Makers of seamless clothing join panels with reactive polyurethane hot melt instead of thread. Today operators lay the glue by hand, so dots vary and glue is wasted. They need a floor-standing gantry glue dispenser with two heated heads that puts dots and lines on cloth laid flat, and unclamped, on its table.

One operator sits or stands at the front, lays the cloth by hand and leans on the machine. The two heads work at once on two equal panels, and their spacing changes with the garment size. The machine runs through an eight-hour shift in a sewing room full of lint. If power or air fails, the heads must not drop onto the cloth.

| Need | Target or limit |
|---|---|
| Volume | 120 a year |
| Area the heads reach together | at least 1400 × 600 mm |
| Head spacing | 200 to 380 mm, reset from the controls within 5 s |
| Travel speed, both directions | 1000 mm/s, reached in 0.25 s |
| Filled head | 3 kg each |
| Dots | 200 a second per head, placed within 0.5 mm |
| Cloth; lift of heads | up to 3 mm thick; at least 40 mm |
| Glue | 130 °C, 300 ml cartridge: 47 mm across, 215 mm from shoulder to rim, M15 × 1.5 spout; changed hot, without tools |
| Floor space and height | 2400 × 1600 × 1650 mm, without supply lines |
| Mass | at most 400 kg |
| Knee room | at least 1200 wide, 280 deep, 600 mm high |
| Person leaning on the table's front or sides | 500 N |
| Supply | 220 V single phase, 2.2 kW; air at 0.6 MPa by 8 mm tube |

---

**What the numbers ask**

Reaching 1 m/s in 0.25 s means 4 m/s². I estimate the complete bridge at 50 kg, of which the two carriages and heads are 17 kg. So Y needs 50 × 4 = 200 N and X needs 17 × 4 = 68 N, plus friction. An emergency stop in 0.1 s means 10 m/s², or 500 N and 170 N.

**What moves, and what drives it**

| Choice | Alternative | Why it loses |
|---|---|---|
| Fixed table, moving bridge | Moving table | Loose cloth needs a friction coefficient of 4/9.81 = 0.41 to stay put; the table would also sweep 600 mm toward the operator |
| Belts on X and Y | Ball screws | At 20 mm lead, 1 m/s is 3000 rev/min; a 1.6 m screw for X with a 17 mm core whirls near 15.1 × 17 × 10⁷/1600² = 1000. Y would need two screws kept in step |
| Y belt on both sides, one cross shaft | Belt on one side | 200 N at 915 mm from the centre is 183 N m; on two pairs of guide blocks 100 mm apart, that is 0.9 kN each, and the free end lags |
| Belt moves carriage 1, a ball screw spaces carriage 2 | A belt and servo for each head | Spacing changes only between sizes, so a second fast axis earns nothing |
| Air cylinder lifts each head | Servo lift | Only two heights are needed, and air is already there |

**Y: keeping a 1.8 m bridge square**

A 2.4 N m servo with a 5:1 gearbox drives 30-tooth pulleys: 2.4 × 5 × 0.95/0.0239 = 477 N. At 1 m/s the motor turns at 2000 rev/min. The 1400 N peak puts 700 × 0.0239 = 16.7 N m in each 15 mm line shaft, or about 21 N m in one of them with both carriages at its end; the couplings bear 42 N m at peak. With both carriages at one end, the two shafts' twist differs by about 0.06 mm at the belts in work, and the couplings' spiders add to that.

Each side has one 20 mm rail on a milled bed. The beds are shimmed on the coated frame and set parallel with the bridge as the gauge, so the weldment needs no machining. Limit switches act 20 mm before the buffers; at peak force the bridge stops in 25 J/1400 N = 18 mm, and the buffers take what a late reaction leaves.

**X: a beam that holds its own drive**

The 70 mm square extrusion is open to the front. Rail, blocks and belt lie inside, out of most of the lint, and the belt returns behind a web. A flat tube covers the mouth and leaves a slot above and below for the carriages.

The 1.27 N m servo and 3:1 belt stage give 1.27 × 3 × 0.95/0.0239 = 151 N. Between the crown plates the span is 1410 mm. With a second moment of area of about 1.3 × 10⁶ mm⁴, 167 N at mid-span sags it 0.11 mm.

Twist matters more. If the 17 kg hangs 100 mm ahead of the closed room behind the web, that room turns about 0.0015 rad, which moves a nozzle 177 mm lower by about 0.27 mm. That is the price of the open front.

**Spacing and lift**

The 16 × 5 screw sets 164 to 430 mm between heads. At 80 mm/s, the 180 mm asked for takes 2.3 s plus ramps. Emergency braking loads the screw with only 8.5 × 10 = 85 N.

The 25 mm cylinder with its 10 mm rod lifts with 0.6 × 412 = 247 N against 29 N of head. A pilot-operated check valve traps the air under the piston. Fully down, the nozzle is 6 mm above the glass, and turning the rod moves that by 2 mm each way.

**The hot head**

The cartridge stands in a heated aluminium sleeve. Air on it pushes with 0.6 × π/4 × 47² = 1040 N, which stays within the threads of cap, sleeve and adapter. The fluted laminate cap is turned by hand.

A 3 mm needle closes on a bought carbide seat above a 0.4 mm orifice. Air on the 20 mm piston gives about 184 N against a 50 N spring. A 25 mm laminate barrier separates the hot block from the head plate.

**Pieces and processes at 120 a year**

Moulds and press tools don't pay at this volume. One extrusion die does, for 212 m of beam a year.

| Pieces | Material | Process and what it asks |
|---|---|---|
| Frame | S235 tube | sawn, drilled in jigs, welded; square ends |
| Skins | DC01, mostly 1.5 mm | laser cut, folded; bend radius 1.5 mm, on the console 8 mm |
| Track covers | S235, 3 mm | folded channel, bar welded in |
| Beam; its cover | 6063-T6 | extruded and drilled; flat tube |
| Beds, carriage plates, housings | 6061-T6 | milled, mostly from two sides |
| Riser cheeks, crowns | 6061-T6 | laser cut; dowel holes reamed with their mates |
| Pulley shafts | C45 | turned, journals ground |
| Valve block | brass C360 | milled |
| Valve body, nozzle; needle | stainless 303; 420 | turned; needle hardened and ground |
| Barrel, cap | phenolic laminate | sawn and milled; turned |
| Cable duct | PA12 | printed, for its 14 narrow cells |

Motors, gearbox, guides, belts, ball screw, cylinders, chains, controllers, heaters and glass are bought.

**Getting cables past the track covers**

The bridge's risers pass through 11 mm slots between the covers. A chain under the table feeds 14 cables and hoses into a duct 8.6 mm thick that rides in one slot, with a cell for each. A second chain serves carriage 1 and a third carriage 2.

**Leaning and knees**

A bar of 35 × 8 mm under the front ledge spans 520 mm between bearers: 500 × 520/4 = 65 N m, or 174 MPa. The narrowest track cover, a closed 28 × 20 mm section over 1.2 m, sees 110 MPa and sags about 6 mm. Its ends then slope by 0.016. Screwed down flat, its end tongues, 16 × 3 mm, would see about 600 MPa and take a set. So five disc springs, 8 × 4.2 × 0.3 mm, sit under each screw's head, and the tongue tilts on the edge of its cap, which lifts it 25 × 0.016 = 0.4 mm at the screw. The screw is tightened until the springs lie flat, then turned back once, which gives them 0.7 mm, and thread locker keeps it there. Leaned on, the springs press with about 120 N: 120 × 25 = 3 N m, or 125 MPa in the tongue. The heat and air controls sit in two pedestals, with the knee recess between them.

**Assembly and service**

1. Weld and coat the frame with its fixed skins; fit feet and electrics.
2. Shim the beds, which already carry their rails; fit pulleys and shafts.
3. Fit the risers' shoes, the Y belts and the risers' side plates. Lower the track covers past these plates, then close the risers at the top.
4. Build the beam on a bench and dowel it to the risers.
5. Add the carriages' plates, spacing screw and heads. Stroke each head before tightening its push bar, so that the bar follows the rod.
6. Lay in the bridge's two chains; then add glass, console and panels.

The front door and side panels hang on studs once unscrewed. Two screws free a valve body from its block.

**Check against the brief**

| Target | Verdict |
|---|---|
| Area | 1546 × 665 mm between the end switches; to be checked with the light curtain, which may cost travel |
| Spacing | met: 164 to 430 mm; about 2.3 s |
| Speed, 0.25 s | rated force is enough: 477 N for 200 N, 151 N for 68 N; to be checked against the curtain's distance |
| 3 kg heads | met: 247 N of lift |
| 200 dots a second; 0.5 mm | to be tested; beam twist uses about half the placing error, and what belts, couplings and valve timing add must be summed before release |
| Cloth; lift | met: 6 mm gap; 50 mm |
| Cartridge | fits; no tools, but the 18 mm left to grip is hot and needs a glove; whether a gloved hand frees it, and whether the glue keeps 130 °C down to the nozzle, is to be tested |
| Size | 2134 × 1400 × 1492 mm without guarding; to be checked with it |
| Mass | to be tested: estimates run from 320 to 370 kg, before guarding |
| Knee room | met: 1430 × 309 × 680 mm |
| Leaning | met by the track covers, at 110 MPa, and their tongues, at 125 MPa; the ledge bar, at 174 MPa against 235, is to be tested |
| Supply | to be tested: 750 + 400 + 600 heating + 200 for 24 V = 1950 W, before losses, for which 250 W are left. The air unit's G1/4 inlet needs a push-in fitting for the 8 mm tube, which isn't in the model yet; the air flow with both heads at 200 dots a second is to be worked out |
| Heads stay up | by check valve, provided that the lift valve at rest feeds the lifting side, which has to be settled before release; leakage to be tested |
| Eight-hour shift, lint | to be tested, above all the needles' seals, at up to 5.8 million strokes a shift; the cabinet's air inlets need lint filters, which aren't in the model yet |
| 120 a year | the processes above suit it; the hours for ten machines a month are still to be worked out |

The known weak spots are mine. The bridge has no guard, which the site's risk assessment alone can't make good. The 11 mm slots stop a hand, but not a slim finger. At the front end a head stops about 100 mm from the console, and a hit on the buffers takes some 10 mm of that. Against all three, fixed screens, fit to lean on, must close the sides, rear and top (an arm reaches over a side screen of 1650 mm), and a light curtain across the front must stop every axis. The curtain's distance has to be worked out from the stopping time, and may cost travel, speed or floor space. The heads can't move independently at speed.

The model below doesn't have the guarding yet, and until it does, the operator's safety is missed. That holds up the release, and area, speed, size and mass must then be checked again.

design.py (build123d, millimetres) builds the pieces and their assembly, and ends with product, the parts list, where each made piece names the folder of its shop programs. Its other words: bodies: what moves as one, the first standing still; joins: how the copies of a body hold; joints: a tree, each at 0 in the pose drawn; stops: copies that meet at the end of a range; couples: gears, screws, belts and cables; springs: their two ends; cables: drawn only; order: each copy with the way it comes from, and how far; show: about six seconds of the product at work; slings: cloth or cord fast to two bodies; yearly: how many are made in a year; spec: the ratings, loads, sizes and flows of such a product; drives: what moves each axis; tools: tool points with their payload; tolerances: datums, sizes and fits that matter, by piece. Part 1 of 7:

FILE: design.py
"""Dual-head gantry hot-melt dispenser: a bridge on two belt tracks, two carriages, two heated needle valves."""
import math
from functools import cache

from build123d import *


UP, DOWN, LEFT, RIGHT, FRONT, BACK = (0, 0, 1), (0, 0, -1), (-1, 0, 0), (1, 0, 0), (0, -1, 0), (0, 1, 0)
SIDES = (-1, 1)
CUT = Mode.SUBTRACT
ABOVE, BELOW = (Align.CENTER, Align.CENTER, Align.MIN), (Align.CENTER, Align.CENTER, Align.MAX)
HALF_TURN = Rot(0, 0, 180)


def facing(way, points):
    """Seats of screws or fittings, with their heads toward way."""
    return [Plane(origin=p, x_dir=(0, way[0], 0) if way[0] else RIGHT, z_dir=way).location for p in points]


def on(places, seats):
    """The same seats at each of several places."""
    return [place * seat for place in places for seat in seats]


def local(place, seats):
    """Seats as the piece that stands at place sees them."""
    return [place.inverse() * seat for seat in seats]


def sunk(seats, depth):
    return [seat * Pos(0, 0, -depth) for seat in seats]


def under(seats, depth):
    """The same seats on the far face, looking the other way."""
    return [seat * Rot(180, 0, 0) for seat in sunk(seats, depth)]


def corners(a, b):
    return [(i * a, j * b) for i in SIDES for j in SIDES]


# ---------------------------------------------------------------- standard sizes
PITCH = {3: 0.5, 4: 0.7, 5: 0.8, 6: 1, 16: 2}
CLEARANCE = {3: 3.4, 4: 4.5, 5: 5.5, 6: 6.6}  # ISO 273
COUNTERBORE = {3: 6.5, 4: 8, 5: 10, 6: 11}
CAP_HEAD = {3: (5.5, 2.5), 4: (7, 3), 5: (8.5, 4), 6: (10, 5)}  # ISO 4762: head, key
SUNK_HEAD = {4: 8.96, 5: 11.2}  # ISO 10642
LOCK_WASHER = {3: (5.5, 3.2, 0.45), 4: (7, 4.3, 0.5), 6: (10, 6.4, 0.7)}  # DIN 9250 S, drawn flat: outside, bore, thick
LOCK_GRAMS = {5.5: 0.06, 7: 0.1, 10: 0.25}  # by the outside
DOWEL, DOWEL_LONG, TIGHT, SLIP = 4, 10, 3.98, 4.02  # ISO 2338; the reamers for the piece that keeps the pin and for the one that goes over it
CLINCH = {3: (4.2, 6.3, 1.5), 4: (5.4, 7.9, 2)}  # self-clinching nuts: hole, body, height
RIVET_NUT, RIVET_NUT_LONG = {4: 6, 5: 7}, 12  # holes
CORD, SEAL_POCKET, SEAL_DEEP = 1.5, 3.5, 1.2  # a face seal's pocket is so much wider than its thread, and squeezes it 20%
DRILL_POINT = 0.3  # of the diameter, at 118 degrees
LEAD_IN = 0.5
BUTTON_HOLE = 22.3  # IEC 60947-5-1 panel hole
BEARINGS = {"6000": (10, 15.1, 26, 8), "6002": (15, 20.4, 32, 9), "6902": (15, 19.2, 28, 7)}  # bore, inner ring, outside, width
RING_GRIP, IDLER_GRIP = 0.02, 0.01  # an outer ring's interference in a pillow block and in the thin idler
# Profile guides: rail width, rail height, hole pitch, screw, rail under the head; block width, length, top, holes across, holes along, thread depth
HG20 = dict(w=20, h=17.5, pitch=60, m=5, grip=9, block=44, long=77.5, top=30, across=32, along=36, deep=6)
HG15 = dict(w=15, h=15, pitch=60, m=4, grip=9.7, block=34, long=61.4, top=28, across=26, along=26, deep=5)
MGN12 = dict(w=12, h=8, pitch=25, m=3, grip=3.5, block=27, long=34.7, top=13, across=20, along=15, deep=3.5)
TEETH, BELT_PITCH, PULLEY_R, FLANGE_R, BELT_T = 30, 5, 23.3, 26, 2  # HTD 5M
GROOVE_R, GROOVE_SUNK = 1.5, 0.65  # HTD 5M
OVERRUN = 20  # from a limit switch to its buffers: what a drive needs to stop from 1 m/s
# Motors: frame, length, pilot, hole spacing, screw, flange, shaft, shaft length
SERVO_750 = dict(frame=80, long=120, pilot=70, holes=63.64, m=6, flange=8, shaft=19, out=35)
SERVO_400 = dict(frame=60, long=91, pilot=50, holes=49.5, m=5, flange=8, shaft=14, out=25)
NEMA_23 = dict(frame=57, long=76, pilot=38.1, holes=47.14, m=4, flange=5, shaft=8, out=21)

# ---------------------------------------------------------------- cabinet
HALF_W, TABLE, SKIRT, APRON_Z, KNEE_X, KNEE_Y = 1000, 840, 95, 680, 715, -335
HALF_D = 650
SHEET, BEND, SEAM = 1.5, 1.5, 1
FOLD = SHEET + BEND
IN_X, IN_Y = HALF_W - SHEET, HALF_D - SHEET
APRON_X, LEDGE, RETURN = 837.5, 70, 50
VENT = (90, 6)
TUBE, WALL, LIGHT_TUBE, LIGHT_WALL, TRACK_TUBE, TUBE_R = 50, 3, 40, 2, 120, 2  # frame
FLOOR_Z, FLOOR_T, DECK_Z, CAP_T = 100, 1, 690, 8
LOW_Z, HIGH_Z = FLOOR_Z + TUBE / 2, DECK_Z - TUBE / 2
LEG_X, LEG_Y, SPAN_X, SPAN_Y = IN_X - TUBE / 2, IN_Y - TUBE / 2, IN_X - TUBE, IN_Y - TUBE
LEG_LONG, DECK_X = TABLE - CAP_T - FLOOR_Z, IN_X - TRACK_TUBE
FRONT_Y, MID_Y = KNEE_Y + SHEET + TUBE / 2, 100  # cross tubes
GLASS_T, PAD_T, PAD_W, BEARER_X, BEARER_FRONT = 8, 2, 30, (-780, -260, 260, 780), -616
BEARER_TOP, BEARER_REAR = TABLE - GLASS_T - PAD_T, LEG_Y + LIGHT_TUBE / 2
STUB_LONG = BEARER_TOP - LIGHT_TUBE - DECK_Z
GLASS_Y = HALF_D - LEDGE - SEAM
LEDGE_BAR = (2 * APRON_X, 35, 8)  # under the sheet ledges, for whoever leans on them
AT_LEDGE_BARS = [Pos(0, y, BEARER_TOP + LEDGE_BAR[2] / 2) for y in (BEARER_FRONT + LEDGE_BAR[1] / 2, BEARER_REAR - LEDGE_BAR[1] / 2)]
FOOT_X, FOOT_D, FOOT_PLATE = 922, 100, (80, 90, 10)
FEET_Y = (FOOT_PLATE[1] / 2 - IN_Y, SPAN_Y - FOOT_PLATE[1] / 2)
WINDOW_X, WINDOW_Z, WINDOW_W, WINDOW_H, WINDOW_DEEP, FASCIA_T = 860, 454, 135, 352, 35, 2
DOOR_X, DOOR_TOP, DOOR_LIP, DOOR_GAP, HANDLE_X, HANDLE_Z = 650, 670, 30, 3, 274, 533
DOOR_Z = FLOOR_Z + TUBE
HANDLE, HANDLE_HOLE = (100, 40), (80, 32)
CLOTH, AT_CLOTH = (1520, 420, 0.5), Pos(-30, -35, TABLE)

AT_LEGS = [Pos(x, y, FLOOR_Z + LEG_LONG / 2) for x, y in corners(LEG_X, LEG_Y)]
BOTH_SIDES = [HALF_TURN, Pos(0, 0, 0)]
AT_SILLS = on(BOTH_SIDES, [Pos(LEG_X, 0, LOW_Z)])
AT_TRACK_TUBES = on(BOTH_SIDES, [Pos(IN_X - TRACK_TUBE / 2, 0, HIGH_Z)])
AT_DOOR_SILL, AT_LINTEL = Pos(0, FRONT_Y, LOW_Z), Pos(0, FRONT_Y, HIGH_Z)
AT_MID_SILL, AT_MID_TIE = Pos(0, MID_Y, LOW_Z), Pos(0, MID_Y, HIGH_Z)
AT_REAR_TUBES = [Pos(0, LEG_Y, z) for z in (LOW_Z, HIGH_Z)]
AT_STUBS = [Pos(x, y, DECK_Z + STUB_LONG / 2) for x in BEARER_X for y in (FRONT_Y, MID_Y, LEG_Y)]
AT_BEARERS = [Pos(x, (BEARER_FRONT + BEARER_REAR) / 2, BEARER_TOP - LIGHT_TUBE / 2) for x in BEARER_X]
AT_PADS = [Pos(x, 0, BEARER_TOP) for x in BEARER_X]
AT_FEET = [Pos(s * FOOT_X, y, 0) for s in SIDES for y in FEET_Y]
AT_FOOT_PLATES = [Pos(s * (SPAN_X - FOOT_PLATE[0] / 2), y, FLOOR_Z) * turn for s, turn in zip(SIDES, BOTH_SIDES) for y in FEET_Y]
FOOT_NUTS = on(AT_FEET, facing(DOWN, [(0, 0, FLOOR_Z - FLOOR_T)]))
FLOOR_D, PEDESTAL_FLOOR = IN_Y - KNEE_Y - SHEET, (IN_X - KNEE_X - SHEET, HALF_D + KNEE_Y)
AT_FLOOR = Pos(0, IN_Y - FLOOR_D / 2, FLOOR_Z - FLOOR_T / 2)
AT_PEDESTAL_FLOORS = [Pos(s * (IN_X - PEDESTAL_FLOOR[0] / 2), PEDESTAL_FLOOR[1] / 2 - IN_Y, FLOOR_Z - FLOOR_T / 2) * Rot(0, 90 - 90 * s, 0)
                      for s in SIDES]
AT_PEDESTALS = [Pos(s * KNEE_X, -HALF_D, SKIRT) for s in SIDES]
AT_WINDOWS = [Pos(s * WINDOW_X, WINDOW_DEEP - HALF_D, WINDOW_Z) for s in SIDES]  # the faces of the control plates
AT_APRON, AT_KNEE_WALL, AT_DOOR = Pos(0, -HALF_D, APRON_Z), Pos(0, KNEE_Y, SKIRT), Pos(0, KNEE_Y, DOOR_Z)
AT_CORNER_COVERS = [Pos(s * HALF_W, -HALF_D, APRON_Z + SEAM) for s in SIDES]
CORNER_X = APRON_X + SEAM
BACKING = (SPAN_X - CORNER_X, 160, 4)
AT_BACKINGS = [Pos(s * (CORNER_X + BACKING[0] / 2), BACKING[2] / 2 - IN_Y, TABLE - CAP_T - BACKING[1] / 2) * Rot(0, 0, 90 - 90 * s) for s in SIDES]
AT_CORNER_CAPS = [turn * Pos((CORNER_X + IN_X) / 2, y, TABLE) for turn, y in ((HALF_TURN, LEG_Y), (HALF_TURN, -LEG_Y), (Pos(0, 0, 0), LEG_Y))]
AT_SIDE_PANELS = [Pos(s * HALF_W, 0, SKIRT) for s in SIDES]
AT_REAR_PANEL = Pos(0, HALF_D, SKIRT)

CORNER_SCREWS = [facing(FRONT, [(s * x, -HALF_D, z) for x, z in ((846, 820), (846, 689), (938, 689))]) for s in SIDES]
SIDE_SCREWS = facing(RIGHT, [(HALF_W, y, z) for z in (LOW_Z, HIGH_Z) for y in (-540, -180, 180, 540)])
REAR_SCREWS = facing(BACK, [(x, HALF_D, z) for z in (LOW_Z, HIGH_Z) for x in (-900, -60, 60, 900)])
DOOR_SCREWS = facing(FRONT, [(s * 500, KNEE_Y, HIGH_Z - 7) for s in SIDES])
DOOR_PINS = facing(UP, [(s * 500, KNEE_Y + 17, DOOR_Z) for s in SIDES])  # the door drops over these heads
# With their screws out, the door and the side panels still hang on two studs each, until they are lifted
DOOR_STUDS, DOOR_LIFT = facing(FRONT, [(s * 300, KNEE_Y + SHEET, HIGH_Z - 7) for s in SIDES]), 8
SIDE_STUDS, SIDE_LIFT = facing(RIGHT, [(IN_X, s * 360, HIGH_Z) for s in SIDES]), 2.5
STUD_NECK, STUD_HEAD = 7, 11
AT_HANDLES = [Pos(s * HANDLE_X, KNEE_Y, HANDLE_Z) for s in SIDES]
AT_SIDE_HANDLES = [Pos(HALF_W, stud.position.Y, HANDLE_Z) * Rot(0, 0, 90) for stud in SIDE_STUDS]
ALL_HANDLES = AT_HANDLES + on(BOTH_SIDES, AT_SIDE_HANDLES)
HANDLE_SCREWS = facing(BACK, [(s * 45, SHEET, 0) for s in SIDES])

# Controls; on a pedestal's plate they stand in two columns
COLUMN, CONTROLLER_HOLE, GAUGE_HOLE, REGULATOR_HOLE = 27, 45, 28, 28.5
CONTROLLERS, HEAT_BUTTONS, GAUGES, REGULATORS = (facing(FRONT, [(s * COLUMN, 0, z) for s in SIDES]) for z in (111, 42, -44, -112))
PLATE_SCREWS = facing(FRONT, [(s * 61, 0, z) for s in SIDES for z in (-168, 0, 168)])
STOP_BUTTON, START_BUTTON, HALT_BUTTON, PURGE_BUTTON = facing(FRONT, [(-762 + 57 * k, -HALF_D, 729) for k in range(4)])

# Rear panel fittings
FANS = facing(FRONT, [(s * 400, IN_Y, 480) for s in SIDES])
FAN_SCREWS = [Pos(x, y, -SHEET) * Rot(180, 0, 0) for x, y in corners(52.5, 52.5)]
ISOLATOR, GLAND, AIR_UNIT, AIR_GROMMET = facing(BACK, [(-800, HALF_D, 520), (-800, HALF_D, 220), (-660, HALF_D, 420), (-520, HALF_D, 420)])
AIR_UNIT_SCREWS = facing(FRONT, [(AIR_UNIT.position.X + s * 14, IN_Y, AIR_UNIT.position.Z) for s in SIDES])

# Console and post
POST_X, POST_Y, POST_D, POST_WALL, POST_FOOT, POST_HEAD, POST_FLANGE_T = 952, -595, 75, 2, 96, (120, 78), 8
CONSOLE_W, CONSOLE_H, CONSOLE_D, CONSOLE_Z, CONSOLE_R, CONSOLE_SPLIT, RIM_T = 352, 382, 80, 1110, 8, 100, 4
POST_LONG = CONSOLE_Z - TABLE - 2 * POST_FLANGE_T
AT_POST_FOOT, AT_CONSOLE = Pos(POST_X, POST_Y, TABLE), Pos(POST_X, POST_Y, CONSOLE_Z)
AT_CONSOLE_FACE = AT_CONSOLE * Pos(0, -CONSOLE_D / 2, CONSOLE_H / 2)
AT_CONSOLE_BACK = AT_CONSOLE * Pos(0, CONSOLE_D / 2, CONSOLE_H / 2)
FASCIA, SCREEN, SCREEN_HOLE, SCREEN_GLASS = (334, 270), (300, 172), (280, 152), (250, 120)
GLASS_TAPE = (4, 0.5)  # wide, thick
AT_FASCIA = AT_CONSOLE_FACE * Pos(0, -FASCIA_T, 36)
AT_SCREEN = AT_FASCIA * Pos(0, 0, 23)
CONSOLE_BUTTONS = on([AT_FASCIA], facing(FRONT, [(65 * (k - 1.5), 0, -95) for k in range(4)]))
USB_SOCKET = AT_CONSOLE_FACE * facing(FRONT, [(-110, 0, -160)])[0]
USB_HOLE, USB_SCREWS = (15, 8), facing(UP, [(s * 15, 0, 0) for s in SIDES])
FASCIA_SCREWS = on([AT_FASCIA], facing(FRONT, [(x, 0, z) for x, z in corners(161, 129)]))
SCREEN_SCREWS = on([AT_SCREEN], facing(BACK, [(x, FASCIA_T + SHEET, z) for x, z in corners(145, 81)]))
BACK_SCREWS = on([AT_CONSOLE_BACK], facing(BACK, [(x, 0, z) for x, z in corners(166, 150)]))
POST_SCREWS = on([AT_POST_FOOT], facing(UP, [(x, y, POST_FLANGE_T) for x, y in corners(38, 38)]))
CONSOLE_CLAMP, CONSOLE_WAY = (POST_HEAD[0], 66, 8), 50
CONSOLE_SCREWS = on([AT_CONSOLE], facing(UP, [(x, y, SHEET + CONSOLE_CLAMP[2]) for x, y in corners(50, 22)]))
POST_WAY, POST_WAY_D, POST_BORE, POST_CAP_Y = (-14, 8), 24, 60, -515  # cable way

# ---------------------------------------------------------------- Y tracks
TRACK_X, RISER_Y, Y_RANGE = 915, 10, (-230, 475)  # at the front end 100 are left between head and console: a hand's room by ISO 13854
SHOE_Y, SHOE_LONG = -85, 180  # under the bridge's centre of mass
TRACKS = [Pos(s * TRACK_X, 0, 0) for s in SIDES]
STRIP_X, STRIP_W, EDGE_STRIP_X, EDGE_STRIP_W = 863, 41, 960.5, 28
STRIP_T, STRIP_H, STRIP_END, SHORT_END, STRIP_BAR = 3, 20, 645, -545, 1080
STRIP_SCREWS = facing(UP, [(s * x, y, TABLE + STRIP_T) for s in SIDES for x in (STRIP_X, TRACK_X, EDGE_STRIP_X)
                           for y in (SHORT_END + 15 if s * x > STRIP_X else -LEG_Y, LEG_Y)])
AT_STRIP_BARS = [Pos(s * x, (SPAN_Y + POST_CAP_Y) / 2 if s * x > STRIP_X else 0, TABLE + STRIP_T - STRIP_H)
                 for s, x in ((-1, TRACK_X), (-1, STRIP_X), (1, STRIP_X), (1, TRACK_X), (-1, EDGE_STRIP_X), (1, EDGE_STRIP_X))]
# Each rail lies against the shoulder of a milled bed. The beds are bolted to the coated frame: levelled on peeled shims,
# and set parallel in their wide holes with the bridge as the gauge
Y_RAIL_HOLES, Y_BLOCK_GAP = 15, 50
Y_RAIL_LONG = Y_RAIL_HOLES * HG20["pitch"]
BED_IN, BED_OUT, BED_T, BED_SHOULDER, BED_HOLE, SHIM = 35, 45, 10, 3, 7, (16, 5.5, 2)
BED_Z, SEAT_PLATE_T = DECK_Z + SHIM[2] + BED_T, 10
PAD_Z = DECK_Z + SEAT_PLATE_T
AT_Y_RAIL = Pos(0, SHOE_Y + sum(Y_RANGE) / 2, BED_Z)
AT_BEDS = [track * AT_Y_RAIL * turn for track, turn in zip(TRACKS, BOTH_SIDES)]  # each with its shoulder outward
BED_WASHERS = facing(UP, [(x, 216 * k, z) for x, z in ((-27, 0), (34, BED_SHOULDER)) for k in range(-2, 3)])
BED_FEET = [Pos(seat.position.X, seat.position.Y, DECK_Z - BED_Z) for seat in BED_WASHERS]
AT_Y_BLOCKS = [Pos(0, SHOE_Y + s * Y_BLOCK_GAP, BED_Z) for s in SIDES]
BLOCK_BODY = 0.68  # of a guide block's length is steel, the rest its end caps
Y_BUFFER, STOP_BLOCK = (16, 20), (60, 25, 48)
AT_STOP_BLOCKS = [Pos(0, SHOE_Y + end + s * (SHOE_LONG / 2 + Y_BUFFER[1]), PAD_Z) * turn for s, end, turn in zip(SIDES, Y_RANGE, BOTH_SIDES)]
STOP_BUFFERS = facing(FRONT, [(s * 12, 0, 40) for s in SIDES])
STOP_SCREWS = facing(UP, [(s * 23, 8, STOP_BLOCK[2]) for s in SIDES])
PAD_LONG = {"drive": 105, "idler": 180}
AT_DRIVE_PAD, AT_IDLER_PAD = Pos(0, SPAN_Y - PAD_LONG["drive"] / 2, PAD_Z), Pos(0, PAD_LONG["idler"] / 2 - SPAN_Y, PAD_Z)
SHAFT_Y, IDLER_Y, SHAFT_Z, Y_BELT_W, Y_RATIO = 562, -530, 775, 25, 5
PILLOW_W, PILLOW_TOP, PILLOW_BASE, PILLOW_FOOT, PILLOW_THROAT, PILLOW_R = 42, 22, 70, 15, 40, 8.5
PILLOW_GAP, PILLOW_LIP, PILLOW_ACROSS, PILLOW_HOLES, TAKE_UP = 18, 26, 25.5, 28.5, 4
PILLOW_SEAT = PILLOW_GAP + BEARINGS["6002"][3]  # from the pulley's middle to the far face of each bearing
CIRCLIP, CIRCLIP_GROOVE, CIRCLIP_PLAY = (27.5, 1.2), (33.7, 1.3), 0.3  # DIN 472 32 x 1.2: inside, thick; its groove; to the outer ring
# Each pulley set lies along its own x, with the shaft's free end toward the middle of the machine
AT_DRIVE_SETS, AT_IDLER_SETS = ([Pos(s * TRACK_X, y, SHAFT_Z) * Rot(0, 0, 90 - 90 * s) for s in SIDES] for y in (SHAFT_Y, IDLER_Y))
PULLEY_SETS = AT_DRIVE_SETS + AT_IDLER_SETS
ALONG_X = Rot(0, 90, 0)
AT_Y_BEARINGS = [turn * Pos(PILLOW_GAP, 0, 0) * ALONG_X for turn in BOTH_SIDES]
AT_CIRCLIP = Pos(PILLOW_SEAT + CIRCLIP_PLAY + CIRCLIP[1], 0, 0) * ALONG_X  # the groove's outer wall
PILLOW_WASHERS = facing(UP, [(x, y, PAD_Z + PILLOW_FOOT - SHAFT_Z) for x, y in corners(PILLOW_ACROSS, PILLOW_HOLES)])
SHAFT_SEAT, JOURNAL, JOURNAL_END, SHAFT_END, KEY, KEY_LONG, KEY_DEEP = 20, 15, 28, 65, 6, 20, 3.5  # DIN 6885
GEARBOX, GEARBOX_OUT, GEARBOX_NECK, COUPLING, COUPLING_D = 90, 80, 110, 50, 40
SPIDER = (18, 12)  # bore, width; the couplings at both ends of each line shaft take up what gearbox and pillow block are out of line
AT_GEARBOX, GEARBOX_PAD = Pos(0, SHAFT_Y, SHAFT_Z), (150, 130, 10)
AT_GEARBOX_PAD = Pos(0, BEARER_REAR - GEARBOX_PAD[1] / 2, PAD_Z)
GEARBOX_SCREWS = on([AT_GEARBOX], facing(UP, [(x, y, PAD_Z + 10 - SHAFT_Z) for x, y in corners(58, 28)]))
AT_Y_MOTOR = AT_GEARBOX * Rot(90, 0, 0) * Pos(0, 0, GEARBOX_NECK)
LINE_SHAFT = TRACK_X - SHAFT_END - GEARBOX_OUT - 4
AT_LINE_SHAFTS = [AT_GEARBOX * Pos(s * (GEARBOX_OUT + 2 + LINE_SHAFT / 2), 0, 0) * ALONG_X for s in SIDES]
AT_COUPLINGS = [AT_GEARBOX * Pos(s * x, 0, 0) * ALONG_X for x in (GEARBOX_OUT + 1, TRACK_X - SHAFT_END - 1) for s in SIDES]
JACK_BAR = (66, 12, 16)
AT_JACK_BAR = Pos(0, IDLER_Y + PILLOW_BASE / 2 + 8 + JACK_BAR[1] / 2, PAD_Z)
JACK_BAR_SCREWS = on([AT_JACK_BAR], facing(UP, [(s * 10, 0, JACK_BAR[2]) for s in SIDES]))
JACK_SCREWS = facing(BACK, [(s * PILLOW_ACROSS, IDLER_Y + PILLOW_BASE / 2 + 25, PAD_Z + JACK_BAR[2] / 2) for s in SIDES])
SENSOR = (12, 28, 10)
SENSOR_SCREWS = facing(UP, [(0, y, SENSOR[2]) for y in (-5, 3)])
# Home at the rear and limit at the front; both look across at the steel body of a guide block, 1 away
Y_SWITCH_Y = (Y_RANGE[1] - Y_RANGE[0]) / 2 - OVERRUN + Y_BLOCK_GAP + round(BLOCK_BODY * HG20["long"] / 2)
BED_SENSORS = [Pos(HG20["block"] / 2 + 1 + SENSOR[1] / 2, s * Y_SWITCH_Y, BED_SHOULDER) * Rot(0, 0, -90) for s in SIDES]
AT_Y_LIMIT, AT_Y_SENSOR = on(AT_BEDS[1:], BED_SENSORS)

# Risers
RISER_W, RISER_LONG, CHEEK_T, WEB_T, WEB_H = 44, 200, 8, 10, 128
CROWN_T, CROWN_IN, CROWN_OUT = 12, 210, (40, 78)  # the left one, the right one
BEAM_Y, BEAM_Z, BEAM, BEAM_X = -90, 1023, 70, 882
RISER_Z, RISER_TOP = BED_Z + HG20["top"], BEAM_Z - BEAM / 2 - CROWN_T
SHOE_T = SHAFT_Z - PULLEY_R - BELT_T - RISER_Z
AT_SHOE, KNEE_Z = Pos(0, SHOE_Y, RISER_Z), 806  # above the knee a cheek passes over the pillow blocks
AT_CHEEKS = [Pos(s * (RISER_W + CHEEK_T) / 2, RISER_Y, RISER_Z) for s in SIDES]
AT_WEBS = [Pos(0, RISER_Y + s * (RISER_LONG / 2 - WEB_T), RISER_TOP - WEB_H / 2) for s in SIDES]
AT_CROWNS = [track * Pos(0, RISER_Y, RISER_TOP) for track in TRACKS]
SHOE_SCREWS = on(AT_Y_BLOCKS, facing(UP, [(x, y, HG20["top"] + 11) for x, y in corners(HG20["across"] / 2, HG20["along"] / 2)]))
CHEEK_SCREWS = [seat for s, way in zip(SIDES, (LEFT, RIGHT))
                for seat in facing(way, [(s * (RISER_W / 2 + CHEEK_T), SHOE_Y + y, RISER_Z + SHOE_T / 2) for y in (-Y_BLOCK_GAP, 0, Y_BLOCK_GAP)])]
SHOE_PINS = [seat for s, way in zip(SIDES, (LEFT, RIGHT))
             for seat in facing(way, [(s * RISER_W / 2, SHOE_Y + y, RISER_Z + SHOE_T / 2) for y in (-81, 81)])]
CROWN_PINS = facing(UP, [(s * (RISER_W + CHEEK_T) / 2, RISER_Y + y, RISER_TOP) for s in SIDES for y in (-40, 70)])
WEB_SCREWS = on(AT_WEBS, [seat for s, way in zip(SIDES, (LEFT, RIGHT))
                          for seat in facing(way, [(s * (RISER_W / 2 + CHEEK_T), 0, z) for z in (-45, 40)])])
CROWN_SCREWS = on(AT_WEBS, facing(UP, [(s * 12, 0, WEB_H / 2 + CROWN_T) for s in SIDES]))
Y_CLAMP, Y_CLAMP_HOLES = (RISER_W - 1, 80, 6), corners(17, 20)  # eight teeth for each end of the belt
AT_Y_CLAMP = Pos(0, SHOE_Y, RISER_Z + SHOE_T + BELT_T)
Y_CLAMP_SCREWS = on([AT_Y_CLAMP], facing(UP, [(x, y, Y_CLAMP[2]) for x, y in Y_CLAMP_HOLES]))
CHEEK_X = TRACK_X - RISER_W / 2 - CHEEK_T  # the inner face of the right riser
AT_GUARD, GUARD_H, GUARD_TAB, GUARD_LONG, GUARD_OUT = Pos(CHEEK_X, RISER_Y - 84, 870), 50, 22, 240, 15
GUARD_SCREWS = on([AT_GUARD], facing(LEFT, [(-SHEET, 8, s * 12) for s in SIDES]))
# A duct in the plane of the right riser's inner cheek takes the bridge's cables through the slot, each in a cell of its own
LANES = (5, 4, 4, 6, 6, 5, 4, 6, 5, 6, 3, 4, 6, 5)  # the cables' diameters
DUCT_T, DUCT_WALL, DUCT_RIB, DUCT_PLAY, DUCT_NOSE, DUCT_H, DUCT_EXIT = 8.6, 1, 0.8, 0.4, 4, 62, 28
AT_DUCT = Pos(CHEEK_X + CHEEK_T / 2, SHOE_Y + SHOE_LONG / 2, 818)
LANE_Y = [DUCT_NOSE + sum(other + DUCT_PLAY + DUCT_RIB for other in LANES[:k]) + (d + DUCT_PLAY) / 2 for k, d in enumerate(LANES)]
DUCT_TAB = (4, 20)  # thick, long
DUCT_SCREWS = on([AT_DUCT], facing(LEFT, [(-CHEEK_T / 2 - DUCT_TAB[0], -DUCT_TAB[1] / 2, z) for z in (38, 54)]))

# Cable chains: width, height, bend radius, link; the lower run, the upper run (from the bend's centre)
Y_CHAIN = dict(w=56, h=28, r=48, link=30, low=330, high=170)
X_CHAIN = dict(w=56, h=28, r=70, link=25, low=1500, high=275)
PITCH_CHAIN = dict(w=34, h=22, r=26, link=15, low=75, high=555, entry=(410, 485))
TRAY_T, CHAIN_FLOOR = 2, 3
AT_Y_CHAIN = Pos(846, -190, DECK_Z + TRAY_T + Y_CHAIN["h"] / 2 + Y_CHAIN["r"]) * Rot(0, 0, 90)
AT_X_CHAIN = Pos(-747, 14, 1148)
AT_PITCH_CHAIN = Pos(35, -45, 1241) * HALF_TURN


def chain_screws(place, chain):
    """Two screws at the end of the lower run, then two at the end of the upper run."""
    floor = CHAIN_FLOOR - chain["h"] / 2
    return on([place], facing(UP, [(long - 10, s * (chain["w"] / 2 - 10), z + floor)
                                   for long, z in ((chain["low"], -chain["r"]), (chain["high"], chain["r"])) for s in SIDES]))


Y_CHAIN_SCREWS, X_CHAIN_SCREWS, PITCH_CHAIN_SCREWS = chain_screws(AT_Y_CHAIN, Y_CHAIN), chain_screws(AT_X_CHAIN,
        X_CHAIN), chain_screws(AT_PITCH_CHAIN, PITCH_CHAIN)
AT_Y_TRAY, Y_TRAY = Pos(AT_Y_CHAIN.position.X, -110, DECK_Z), (66, 530, 18)
AT_TOW_ARM = Pos(CHEEK_X, AT_Y_CHAIN.position.Y + Y_CHAIN["high"] - 15, Y_CHAIN_SCREWS[2].position.Z - CHAIN_FLOOR)
TOW_SCREWS = on([AT_TOW_ARM], facing(LEFT, [(-TRAY_T, s * 10, -20) for s in SIDES]))

# ---------------------------------------------------------------- beam
AT_BEAM = Pos(0, BEAM_Y, BEAM_Z)
MOUTH, WEB_Y, WEB, BEAM_BACK, PORT_R = 28, 47.5, 7, 4, 5.5
PORTS = [(y, s * 24) for y in (26, 53) for s in SIDES]
HOUSING, HOUSING_WALL, POCKET, POCKET_R, LID_T = 88, 12, (60, 58), 10.5, 6
PULLEY_X, PULLEY_Y, X_BELT_W = 914, 34.8, 15
AT_HOUSINGS = [AT_BEAM * Pos(s * BEAM_X, BEAM / 2, 0) * Rot(0, 90 - 90 * s, 0) for s in SIDES]  # each along its own x, outward
HOUSING_SCREWS = facing(RIGHT, [(HOUSING_WALL, y - BEAM / 2, z) for y, z in PORTS])
LID_SCREWS = facing(RIGHT, [(HOUSING + LID_T, y, z) for y, z in corners(31, 31)])
COVER_H, COVER_D, COVER_T, COVER_WAY = 35, 10, 1.5, 6.5  # a flat tube, which is stiff and grows as the beam does
COVER_SCREWS = facing(FRONT, [(6, -BEAM / 2 - COVER_T, s * 7) for s in SIDES])
BUFFER, BUFFER_LONG, BUFFER_X, PITCH_BUFFER_LONG = 8, 12, 877, 4
X_BUFFERS = on([AT_BEAM], facing(FRONT, [(x, 0, z) for x, z in corners(BUFFER_X, (BEAM / 2 + MOUTH) / 2)]))
# Inside the beam the sliders meet two cellular buffers on each housing, which take 8.5 J in the 12 before the red pins
END_BUFFER = (14, 24)
END_BUFFERS = facing(LEFT, [(0, 12 - BEAM / 2, s * 20.5) for s in SIDES])
BEAM_SCREWS = [facing(DOWN, [(s * x, BEAM_Y + y, RISER_TOP) for x in (730, 850) for y in (26, 53)]) for s in SIDES]
BEAM_PINS = [facing(UP, [(s * x, BEAM_Y + PORTS[0][0], BEAM_Z - BEAM / 2) for x in (745, 835)]) for s in SIDES]
AT_X_PULLEY, AT_X_IDLER = AT_BEAM * Pos(PULLEY_X, PULLEY_Y, 0), AT_BEAM * Pos(-PULLEY_X, PULLEY_Y, 0)
# The motor stands behind the housing and turns the pulley's shaft by a 3:1 belt, GT3 300-3M
SMALL_TEETH, LARGE_TEETH, FINE_BELT_PITCH, FINE_BELT_T, PITCH_LINE, REDUCER_CENTRES = 24, 72, 3, 1.3, 0.38, 74.5
SMALL_R, LARGE_R = (teeth * FINE_BELT_PITCH / math.tau - PITCH_LINE for teeth in (SMALL_TEETH, LARGE_TEETH))
CASE_W, CASE_H, CASE_FLOOR, CASE_WALL, CASE_END_R, MOTOR_PLATE_T, MOTOR_SLIDE = 80, 29, 5, 3, 18, 5, 3
WHEEL_Z, WHEEL_W, HUB = 7.5, X_BELT_W + 1, (26, 7.5)
AT_REDUCER = AT_X_PULLEY * Pos(0, 0, BEAM / 2)
AT_MOTOR_PLATE, AT_LARGE_WHEEL = AT_REDUCER * Pos(0, 0, CASE_H), AT_REDUCER * Pos(0, 0, WHEEL_Z)
AT_X_MOTOR, AT_SMALL_WHEEL = AT_MOTOR_PLATE * Pos(0, REDUCER_CENTRES, MOTOR_PLATE_T), AT_LARGE_WHEEL * Pos(0, REDUCER_CENTRES, 0)
CASE_SCREWS = on([AT_REDUCER], facing(UP, [(x, y, CASE_FLOOR) for x, y in corners(12, 22)]))
MOTOR_PLATE_SCREWS = on([AT_X_MOTOR], facing(UP, [(x, y, 0) for x, y in corners(34, 28)]))
# The shaft runs in two 6902, held between a lip in the housing's floor and the case; the upper one stands proud and centres the case
BEARING_PROUD, BEARING_LIP = 2, 26
BEARING_PLAY = 0.3  # between the upper outer ring and the case, so that the case's screws never clamp the two bearings
X_SHAFT_FOOT, X_SHAFT_NECK = 1 - BEAM / 2, BEAM / 2 + BEARING_PROUD - BEARINGS["6902"][3]
X_SHAFT_TOP, WHEEL_KEY, WHEEL_KEY_LONG, WHEEL_KEY_DEEP = BEAM / 2 + WHEEL_Z + WHEEL_W - 0.5, 5, 12, 3  # DIN 6885
WHEEL_KEY_Z, END_WASHER = BEAM / 2 + WHEEL_Z + 7.5, (18, 6.1, 1.4)  # NF E 25-511 L, ribbed and dished; drawn flat
AT_X_SHAFT, AT_END_WASHER = AT_X_PULLEY * HALF_TURN, AT_LARGE_WHEEL * Pos(0, 0, WHEEL_W)
FORK_W, FORK_H, FORK_GAP, FORK_NOSE, FORK_THROAT, FORK_BACK = 30, 57.6, 28, 11, 30, 44
PIN_D, PIN_LONG, SPACER = 10, 55, (14, 4)
PIN_H8, PIN_TIGHT = PIN_D - 0.01, PIN_D - 0.03  # the pin slides through the upper arm and the bearings, and is pressed into the lower arm only
DRAW_SCREW = AT_HOUSINGS[0] * facing(RIGHT, [(HOUSING + LID_T, PULLEY_Y - BEAM / 2, 0)])[0]
FORK_LOCK = on([AT_X_IDLER], facing(UP, [(-(FORK_THROAT + FORK_BACK) / 2, 0, FORK_H / 2 + 6)]))
X_RAIL_HOLES, X_BLOCK_GAP = 29, 33
X_RAIL_LONG = 2 * BEAM_X - 4
ON_WEB = Rot(90, 0, 0) * Rot(0, 0, 90)  # a guide on a face that looks forward, running along x
AT_X_RAIL = AT_BEAM * Pos(0, WEB_Y, 0) * ON_WEB
AT_X_TRAY = Pos(10, BEAM_Y + BEAM, AT_X_CHAIN.position.Z - X_CHAIN["r"] - X_CHAIN["h"] / 2)
X_TRAY = (1510, 68, 40, 14)  # long, wide, flange, lip
X_TRAY_SCREWS = on([AT_X_TRAY], facing(BACK, [(x, TRAY_T, -32) for x in range(-700, 701, 350)]))

# ---------------------------------------------------------------- carriages; x runs from each one's middle
HEAD_X, HEAD_PITCH = -450, 416
LIFT, DROP = 50, 14  # the heads stand DROP above the end of their stroke, where the nozzles are 6 over the glass
Z_RANGE = (-DROP, LIFT - DROP)
CARRIAGES = [Pos(HEAD_X + k * HEAD_PITCH, 0, 0) for k in (0, 1)]
AT_X_BLOCKS = [Pos(s * X_BLOCK_GAP, 0, 0) * AT_X_RAIL for s in SIDES]
SLIDER, SLIDER_BASE, SLIDER_SLOT, EAR_OUT = (130, 54), 5.5, 37, 4
AT_SLIDER = AT_BEAM * Pos(0, WEB_Y - HG15["top"], 0)
SLIDER_DEEP = WEB_Y - HG15["top"] + EAR_OUT
SLIDER_SCREWS = on(AT_X_BLOCKS, facing(UP, [(x, y, HG15["top"] + SLIDER_BASE) for x, y in corners(HG15["across"] / 2, HG15["along"] / 2)]))
# The belt's ends lie with eleven teeth each in a pad, which is sunk in the slider
CLAMP_PAD, PAD_SUNK, PAD_R = (110, 17, 5.5), 3, 3.5
X_CLAMP, X_CLAMP_HOLES = (SLIDER[0], SLIDER_SLOT - 1, 6), corners(9, 12) + corners(59, 12)
AT_CLAMP_PAD = AT_SLIDER * Pos(0, PAD_SUNK - SLIDER_BASE, 0) * Rot(90, 0, 0)
AT_X_CLAMP = AT_CLAMP_PAD * Pos(0, 0, CLAMP_PAD[2] + BELT_T)
X_CLAMP_SCREWS = on([AT_X_CLAMP], facing(UP, [(x, y, X_CLAMP[2]) for x, y in X_CLAMP_HOLES]))
SADDLE, BACK_PLATE, BLUE_PLATE, Z_PLATE = (136, 10, 104), (136, 10, 212), (160, 8, 150), (104, 10, 177)
FACE_Y = BEAM_Y - EAR_OUT - SADDLE[1]  # the back of the black plate, and the front of the blue one
PLATE_Y = FACE_Y - BACK_PLATE[1]
AT_SADDLE = Pos(0, FACE_Y + SADDLE[1] / 2, BEAM_Z)
AT_BACK_PLATE, AT_BLUE_PLATE = Pos(0, FACE_Y - BACK_PLATE[1] / 2, 1028), Pos(0, FACE_Y + BLUE_PLATE[1] / 2, 1175)
BLUE_BACK, BLUE_TOP = FACE_Y + BLUE_PLATE[1], AT_BLUE_PLATE.position.Z + BLUE_PLATE[2] / 2
SADDLE_SCREWS = facing(FRONT, [(x, FACE_Y + 4.5, BEAM_Z + z) for x, z in corners(38, 23)])
BACK_PLATE_SCREWS = facing(FRONT, [(x, PLATE_Y, BEAM_Z + z) for x, z in corners(62, 44)])  # beside the head, which comes off whole
BLUE_PLATE_SCREWS = facing(FRONT, [(s * 55, PLATE_Y, 1117) for s in SIDES])
# Two dowels at each joint from slider to ball screw keep the screw in line with its nut
SLIDER_PINS = facing(FRONT, [(s * 55, FACE_Y + SADDLE[1], BEAM_Z + s * 23) for s in SIDES])
SADDLE_PINS = facing(FRONT, [(s * 45, FACE_Y, BEAM_Z - s * 44) for s in SIDES])
BLUE_PLATE_PINS = facing(BACK, [(s * 42, FACE_Y, 1117) for s in SIDES])
PITCH_BUFFER = facing(RIGHT, [(BLUE_PLATE[0] / 2, FACE_Y + BLUE_PLATE[1] / 2, 1145)])
SOCKETS, SOCKET_HOLE = facing(FRONT, [(s * 63, FACE_Y, 1229) for s in SIDES]), 16.5
PLATE_PORTS, LEAD_HOLE = [(-31, 1216), (29, 1230)], (0, 1229)
AT_SHELF, SHELF, SHELF_T = Pos(0, BLUE_BACK, AT_X_CHAIN.position.Z + X_CHAIN["r"] - X_CHAIN["h"] / 2), (160, 170, 46), 3
SHELF_WAY, SHELF_WAY_D = (0, 0), 30  # for the pitch motor's cables
SHELF_SCREWS = facing(BACK, [(s * 62, BLUE_BACK + SHELF_T, z) for s in SIDES for z in (1165, 1191)])
CARRIAGE_EARTH = facing(BACK, [(45, BLUE_BACK, 1214)]) + on([AT_SHELF], facing(UP, [(30, 16, 0)]))  # on blue plate and shelf
AT_LIFT_VALVE = AT_SHELF * Pos(25, 156, 0) * Rot(180, 0, 0)
LIFT_VALVE_SCREWS = on([AT_LIFT_VALVE], facing(UP, [(s * 14, 0, SHELF_T) for s in SIDES]))
AT_CHAIN_POST, CHAIN_POST = Pos(-55, FACE_Y, BLUE_TOP), (44, 78, 6)
CHAIN_POST_SCREWS = on([AT_CHAIN_POST], facing(UP, [(s * 12, BLUE_PLATE[1] / 2, CHAIN_POST[2]) for s in SIDES]))

# Pitch drive: a 16 x 5 ball screw on carriage 1, its nut on carriage 2
AT_SCREW_AXIS, LEAD, SCREW_D = Pos(0, -62, 1135), 5, 16
MOUNT_H, MOUNT_BACK, MOUNT_FROM, MOUNT_TO, MOUNT_WINDOW, NUT_BLOCK = 58, 31, -34, 37, (-24, 23, 44), 40
MOUNT_SCREWS = facing(FRONT, [(x, FACE_Y + 5, AT_SCREW_AXIS.position.Z + z) for x, z in corners(11, 21)])
MOUNT_PINS = facing(FRONT, [(0, BLUE_BACK, AT_SCREW_AXIS.position.Z + s * 21) for s in SIDES])
AT_STEPPER = AT_SCREW_AXIS * Pos(MOUNT_FROM, 0, 0) * Rot(0, -90, 0) * Rot(0, 0, -90)
AT_SUPPORT = AT_SCREW_AXIS * Pos(MOUNT_TO, 0, 0) * ALONG_X
SUPPORT_D, SUPPORT_SCREWS = 36, facing(UP, [(x, y, 10) for x, y in corners(15.55, 15.55)])  # FK12
AT_NUT = AT_SCREW_AXIS * Pos(-NUT_BLOCK / 2, 0, 0) * Rot(0, -90, 0)
NUT_D, NUT_SCREWS = 28, facing(UP, [(x, y, 10) for x, y in corners(13.45, 13.45)])  # DIN 69051
SCREW_END, COLLAR_X = 462, 450
AT_PITCH_SENSOR = AT_SHELF * Pos(69.5, 70, 0) * Rot(0, 0, 90)
PITCH_TARGET = on([AT_SHELF], facing(UP, [(-74, 70, 0)]))  # a screw's head on carriage 2, 1.5 from the switch at the stop
X_REACH = BEAM_X - END_BUFFER[1] - SLIDER[0] / 2
X_RANGE = (-X_REACH - HEAD_X, X_REACH - HEAD_PITCH - HEAD_X)
# Home at the left and limit at the right; both look at a saddle, 1 away
AT_X_SENSOR, AT_X_LIMIT = (AT_BEAM * Pos(s * (X_REACH - OVERRUN + SADDLE[0] / 2), 11, BEAM / 2) for s in SIDES)
PITCH_RANGE = (BLUE_PLATE[0] + PITCH_BUFFER_LONG - HEAD_PITCH, COLLAR_X - HEAD_PITCH - NUT_BLOCK / 2)

# Lift
Z_RAIL_HOLES, CYLINDER, CYLINDER_H, ROD_D, ROD_M, CYLINDER_HOLES = 7, 40, 80, 10, 8, 13  # bore 25; holes and rod end to ISO 21287
ROD_THREAD, ROD_IN = 16, 10  # turning the rod sets the nozzle's height by 2 each way
ON_PLATE = Rot(90, 0, 0)  # a guide on a face that looks forward, running along z
AT_Z_RAIL = Pos(0, PLATE_Y, 1010) * ON_PLATE
AT_Z_BLOCKS = [Pos(0, PLATE_Y, z) * ON_PLATE for z in (962, 1008)]
Z_BACK = PLATE_Y - MGN12["top"]
Z_FRONT, Z_TOP = Z_BACK - Z_PLATE[1], 1045
AT_Z_PLATE = Pos(-3, Z_BACK - Z_PLATE[1] / 2, Z_TOP - Z_PLATE[2] / 2)
Z_PLATE_SCREWS = on(AT_Z_BLOCKS, facing(UP, [(x, y, MGN12["top"] + 7) for x, y in corners(MGN12["across"] / 2, MGN12["along"] / 2)]))
AT_CYLINDER, BRACKET, PUSH_BAR = Pos(0, PLATE_Y - 22, 1120), (66, 42, 12), (96, 24, 12)
AT_BRACKET = Pos(0, PLATE_Y - BRACKET[1] / 2, AT_CYLINDER.position.Z - BRACKET[2] / 2)
AT_PUSH_BAR = Pos(0, AT_CYLINDER.position.Y, Z_TOP + PUSH_BAR[2] / 2)
BRACKET_SCREWS = on([AT_BRACKET], facing(FRONT, [(s * 27, -BRACKET[1] / 2, 0) for s in SIDES]))
CYLINDER_SCREWS = on([AT_CYLINDER], facing(DOWN, [(x, y, -6) for x, y in corners(CYLINDER_HOLES, CYLINDER_HOLES)]))
PUSH_BAR_SCREWS = facing(UP, [(s * 42, Z_BACK - Z_PLATE[1] / 2, Z_TOP + 7) for s in SIDES])
CYLINDER_PORTS = [Pos(CYLINDER / 2, 0, z) * ALONG_X * Rot(0, 0, 180) for z in (16, 66)]

# ---------------------------------------------------------------- head
BARREL_X, VALVE_X, HEAD_Y, BLOCK_TOP = -18, 28, -192, 900
BLOCK, BLOCK_R, BARRIER_T, JACKET_T = (73, 46, 32), 3, 25, 4
AT_BARRIER = Pos(6.5, Z_FRONT - BARRIER_T / 2, BLOCK_TOP - BLOCK[2] / 2)
AT_BLOCK = AT_BARRIER * Pos(0, -(BARRIER_T + BLOCK[1]) / 2, 0)
BLOCK_Z, BLOCK_LEFT, BLOCK_RIGHT = BLOCK_TOP - BLOCK[2], AT_BLOCK.position.X - BLOCK[0] / 2, AT_BLOCK.position.X + BLOCK[0] / 2
AT_BARREL, AT_VALVE, AT_NOZZLE = Pos(BARREL_X, HEAD_Y, BLOCK_TOP), Pos(VALVE_X, HEAD_Y, BLOCK_TOP), Pos(VALVE_X, HEAD_Y, BLOCK_Z)
BLOCK_SCREWS = facing(BACK, [(x, Z_BACK, BLOCK_TOP - 7) for x in (-20, 33)])
JACKET_SCREWS = on([AT_BLOCK], facing(FRONT, [(x, -BLOCK[1] / 2 - JACKET_T, -10) for x in (-31, 0, 31)]))
GLUE_PLUG, HEATER, PROBE = facing(LEFT, [(BLOCK_LEFT, HEAD_Y, 884)]), facing(RIGHT, [(BLOCK_RIGHT, -172, 876)]), facing(RIGHT,
                                                                                                                        [(BLOCK_RIGHT, -181, 886)])
HEATER_D, HEATER_LONG, PROBE_D, GLUE_WAY, PLUG_M, CHAMBER = 6.5, 50, 4, 5, 6, 6.5
HEATER_LOCK = facing(DOWN, [(15, HEATER[0].position.Y, BLOCK_Z + 0.75)])
HEAD_EARTH, CUT_OUT = facing(UP, [(8, -170, BLOCK_TOP)]), facing(UP, [(22, -168.5, BLOCK_TOP)])
AT_TERMINAL, TERMINAL = Pos(BLOCK_RIGHT + JACKET_T, -200, 880), (18, 24, 24)
TERMINAL_SCREWS = on([AT_TERMINAL], facing(RIGHT, [(TERMINAL[0] - 3, 4, s * 6) for s in SIDES]))
# A clip on each edge of the head plate takes the pull and the bending of a heater cable
CLIP_T, CLIP_REACH, HOT_LEAD = 1.6, 11, 6
CLIPS = [seat * turn for s, way, z, turn in zip(SIDES, (LEFT, RIGHT), (985, 930), BOTH_SIDES[::-1])
         for seat in facing(way, [(AT_Z_PLATE.position.X + s * Z_PLATE[0] / 2, AT_Z_PLATE.position.Y, z)])]
SPIGOT, RELIEF, FINE = 10, 2, 1  # the fine threads of adapter, bonnet, bushes and nozzle
ADAPTER_D, ADAPTER_NECK, ADAPTER_H, ADAPTER_AF, ADAPTER_M, ADAPTER_FLANGE = 22, 9, 20, 19, 10, 58
SLEEVE_M, SLEEVE_PITCH, SLEEVE_RELIEF = 50, 1.5, 2.5
SPOUT_M, SPOUT_PITCH, SPOUT_LONG, CARTRIDGE_D, CARTRIDGE_LONG = 15, 1.5, 9, 47, 215  # 300 ml Euro cartridge, M15 x 1.5, from shoulder to rim
CARTRIDGE_TOP, CARTRIDGE_GRIP = ADAPTER_H + CARTRIDGE_LONG, 18  # so much of it stands above the sleeve, to unscrew it by
BARREL_D, BARREL_BORE, BARREL_Z, BARREL_H = 60, 55, 12, 191
SLEEVE_H, SLEEVE_BORE, SLEEVE_WAIST, COLLAR_D, COLLAR_H = CARTRIDGE_TOP - CARTRIDGE_GRIP - BARREL_Z, 48, 51, BARREL_BORE - 0.1, 14

CAP_M, CAP_PITCH, CAP_RELIEF, CAP_THREAD = 54, 2, 3, 22
CAP_D, CAP_H, CAP_DEEP, FLUTES, FLUTE = 62, 38, 32, 12, (6, 1.2, 22)  # a flute's diameter, depth and length
GASKET, GASKET_GROOVE, GASKET_SQUEEZE = (53.5, 30, 2), (54.5, 2.5), 0.45
AT_SLEEVE = AT_BARREL * Pos(0, 0, BARREL_Z)
AT_CAP = AT_BARREL * Pos(0, 0, CARTRIDGE_TOP - GASKET_SQUEEZE + GASKET[2] - CAP_DEEP)  # it comes down on its gasket, not on the barrel
MAT_T, MAT_Z, POD, HEATER_WAY = 1.5, 20, (16, 6, 45), 33  # the sleeve heater, with the pod that holds its cut-outs, its probe and its lead
BARREL_SLOT = (POD[0] + 2, MAT_Z + POD[2] + 12)  # wide, long
CRADLE_W, CRADLE_H, STRAP_T, STRAP_EAR, CLAMP_GAP = 82, 22, 4, 16, 0.5
AT_CRADLE = Pos(BARREL_X, HEAD_Y, Z_TOP - CRADLE_H)
CRADLE_SCREWS = facing(BACK, [(BARREL_X + s * 14, Z_BACK - 4.5, Z_TOP - 16) for s in SIDES])
STRAP_SCREWS = on([AT_CRADLE], facing(FRONT, [(s * 36, -STRAP_EAR, CRADLE_H / 2) for s in SIDES]))
VALVE_D, VALVE_H, VALVE_BORE, VALVE_FLOOR, PILOT_D, PILOT_H = 30, 50, 20, 25, 14, 3
VALVE_SCREWS = on([AT_NOZZLE], facing(DOWN, [(0, s * 11.5, 7) for s in SIDES]))  # they draw the valve onto its seal, with its air port to the right
VALVE_AF, VALVE_FLATS, BONNET_AF, BONNET_FLATS = 27, 26, 24, 10
NECK_M, NECK_H, GLAND_D = 24, 9, 5.5
NEEDLE_D, NEEDLE_PLAY, NEEDLE_WAY, NEEDLE_LIFT = 3, 3.1, 3.3, 0.5
# A guide bush is screwed into each end of the valve body down to its shoulder, and shuts a stem seal in its pocket
SEAL_ROOM, BUSH_M, BUSH_THREAD, BUSH_SHOULDER, BUSH_H, BUSH_SLOT, GLAND_MOUTH = 2, 10, 4.5, 6.5, 9, 1.5, 6.5
GLANDS = [*facing(DOWN, [(0, 0, -PILOT_H)]), Pos(0, 0, VALVE_FLOOR)]
PISTON_Z, PISTON_H, PISTON_GROOVE = 34, 10, 17.5
BOSS_D, BOSS_H, NEEDLE_IN, KNURL = 17, 8, 14, 6  # the boss fills the dead room, so that 200 strokes a second take 50 litres a minute
BONNET_H, BONNET_DEEP, SPRING_D, SPRING_WIRE, AIR_Z = 30, 22, 14, 1.6, 29.5
NOZZLE_M, NOZZLE_D, NOZZLE_AF, NOZZLE_HEAD = 10, 16, 14, 4
NOZZLE_TIP, NOZZLE_BORE, ORIFICE, ORIFICE_LONG, NEEDLE_Z = 8, 5, 0.4, 1.4, -4
SEAT, SEAT_Z = (4.5, 1.4, 2), -5  # a lapped carbide ring: outside, bore, height
SEAT_POCKET = SEAT[0] - 0.02
SEAT_APEX = NEEDLE_Z + NEEDLE_D / 2 * (1 - math.sqrt(2))  # the needle's ball end lies on a line in its cone of 90 degrees
NEEDLE_LONG = BLOCK[2] + PISTON_Z - BOSS_H + NEEDLE_IN - NEEDLE_Z
JET_H, JET_FOOT = 22, 12
AIR_PORT = facing(RIGHT, [(VALVE_AF / 2, 0, AIR_Z)])
ELBOWS = on(facing(FRONT, [(x, FACE_Y, z) for x, z in PLATE_PORTS]), [Rot(0, 0, -90)])
AT_CHECK_VALVE, AT_AIR_TEE = on([AT_CYLINDER], CYLINDER_PORTS)
FITTINGS = facing(BACK, [(x, BLUE_BACK, z) for x, z in PLATE_PORTS])
CAP_ELBOW = AT_CAP * Pos(0, 0, CAP_H) * Rot(0, 0, 180)
# The coupling passes through the cap to a nut inside, since a thread strips in laminate
CAP_STUD, CAP_HOLE = (10, 12, 14), 10.2
AT_COUPLING_NUT = AT_CAP * Pos(0, 0, CAP_DEEP) * Rot(180, 0, 0)

# ---------------------------------------------------------------- electrics behind the access panel
PANEL, PANEL_T = (1200, 580), 2
PANEL_Y = MID_Y - LIGHT_TUBE / 2 - PANEL_T
AT_PANEL = Pos(0, PANEL_Y, (LOW_Z + HIGH_Z) / 2)
PANEL_SCREWS = facing(FRONT, [(x, PANEL_Y, z) for z in (LOW_Z, HIGH_Z) for x in (-560, 0, 560)])
# Units screwed to the plate: x and z of each copy; width, height, depth
UNITS = {"Y drive": ([(400, 490)], (55, 160, 170)), "X drive": ([(490, 490)], (45, 160, 150)), "Pitch drive": ([(320, 490)], (34, 118, 76)),
         "Motion controller": ([(120, 500)], (200, 120, 32)), "Power supply": ([(-330, 500)], (160, 98, 38)),
         "Mains filter": ([(-520, 500)], (50, 85, 40)),
         "Heater relay": ([(130 + 70 * k, 250) for k in range(4)], (45, 58, 28)), "Dump valve": ([(500, 250)], (70, 90, 40))}
LUG = 14
AT_UNITS = {name: [Pos(x, PANEL_Y, z) for x, z in spots] for name, (spots, _) in UNITS.items()}
UNIT_SCREWS = [seat for name, (_, (w, h, d)) in UNITS.items()
               for seat in on(AT_UNITS[name], facing(FRONT, [(0, -2, s * (h + LUG) / 2) for s in SIDES]))]
AT_DIN_RAIL, DIN_LONG, DIN_W, DIN_H = Pos(-300, PANEL_Y, 270), 480, 35, 7.5  # EN 60715
DIN_SCREWS = on([AT_DIN_RAIL], facing(FRONT, [(s * 228, -1, 0) for s in SIDES]))
DIN_UNITS = {"Leakage breaker": ([-180], (36, 85, 70)), "Fuse block": ([-115], (54, 80, 60)), "Contactor": ([-55, -5], (45, 80, 85)),
             "Safety relay": ([45], (45, 100, 110)), "Terminal row": ([140], (120, 50, 42))}
AT_DIN_UNITS = {name: [AT_DIN_RAIL * Pos(x, -DIN_H, 0) for x in spots] for name, (spots, _) in DIN_UNITS.items()}
BOARD, BOARD_HOLES, STANDOFF = (100, 70, 1.6), corners(45, 30), 10
BOARD_PLUGS = {"supply": (-28, -27), "inputs": (15, -27), "head 1": (-14, 27), "head 2": (24, 27), "sensors": (43, 0)}
AT_BOARD = Pos(-110, PANEL_Y + PANEL_T - STANDOFF, 500) * Rot(90, 0, 0)
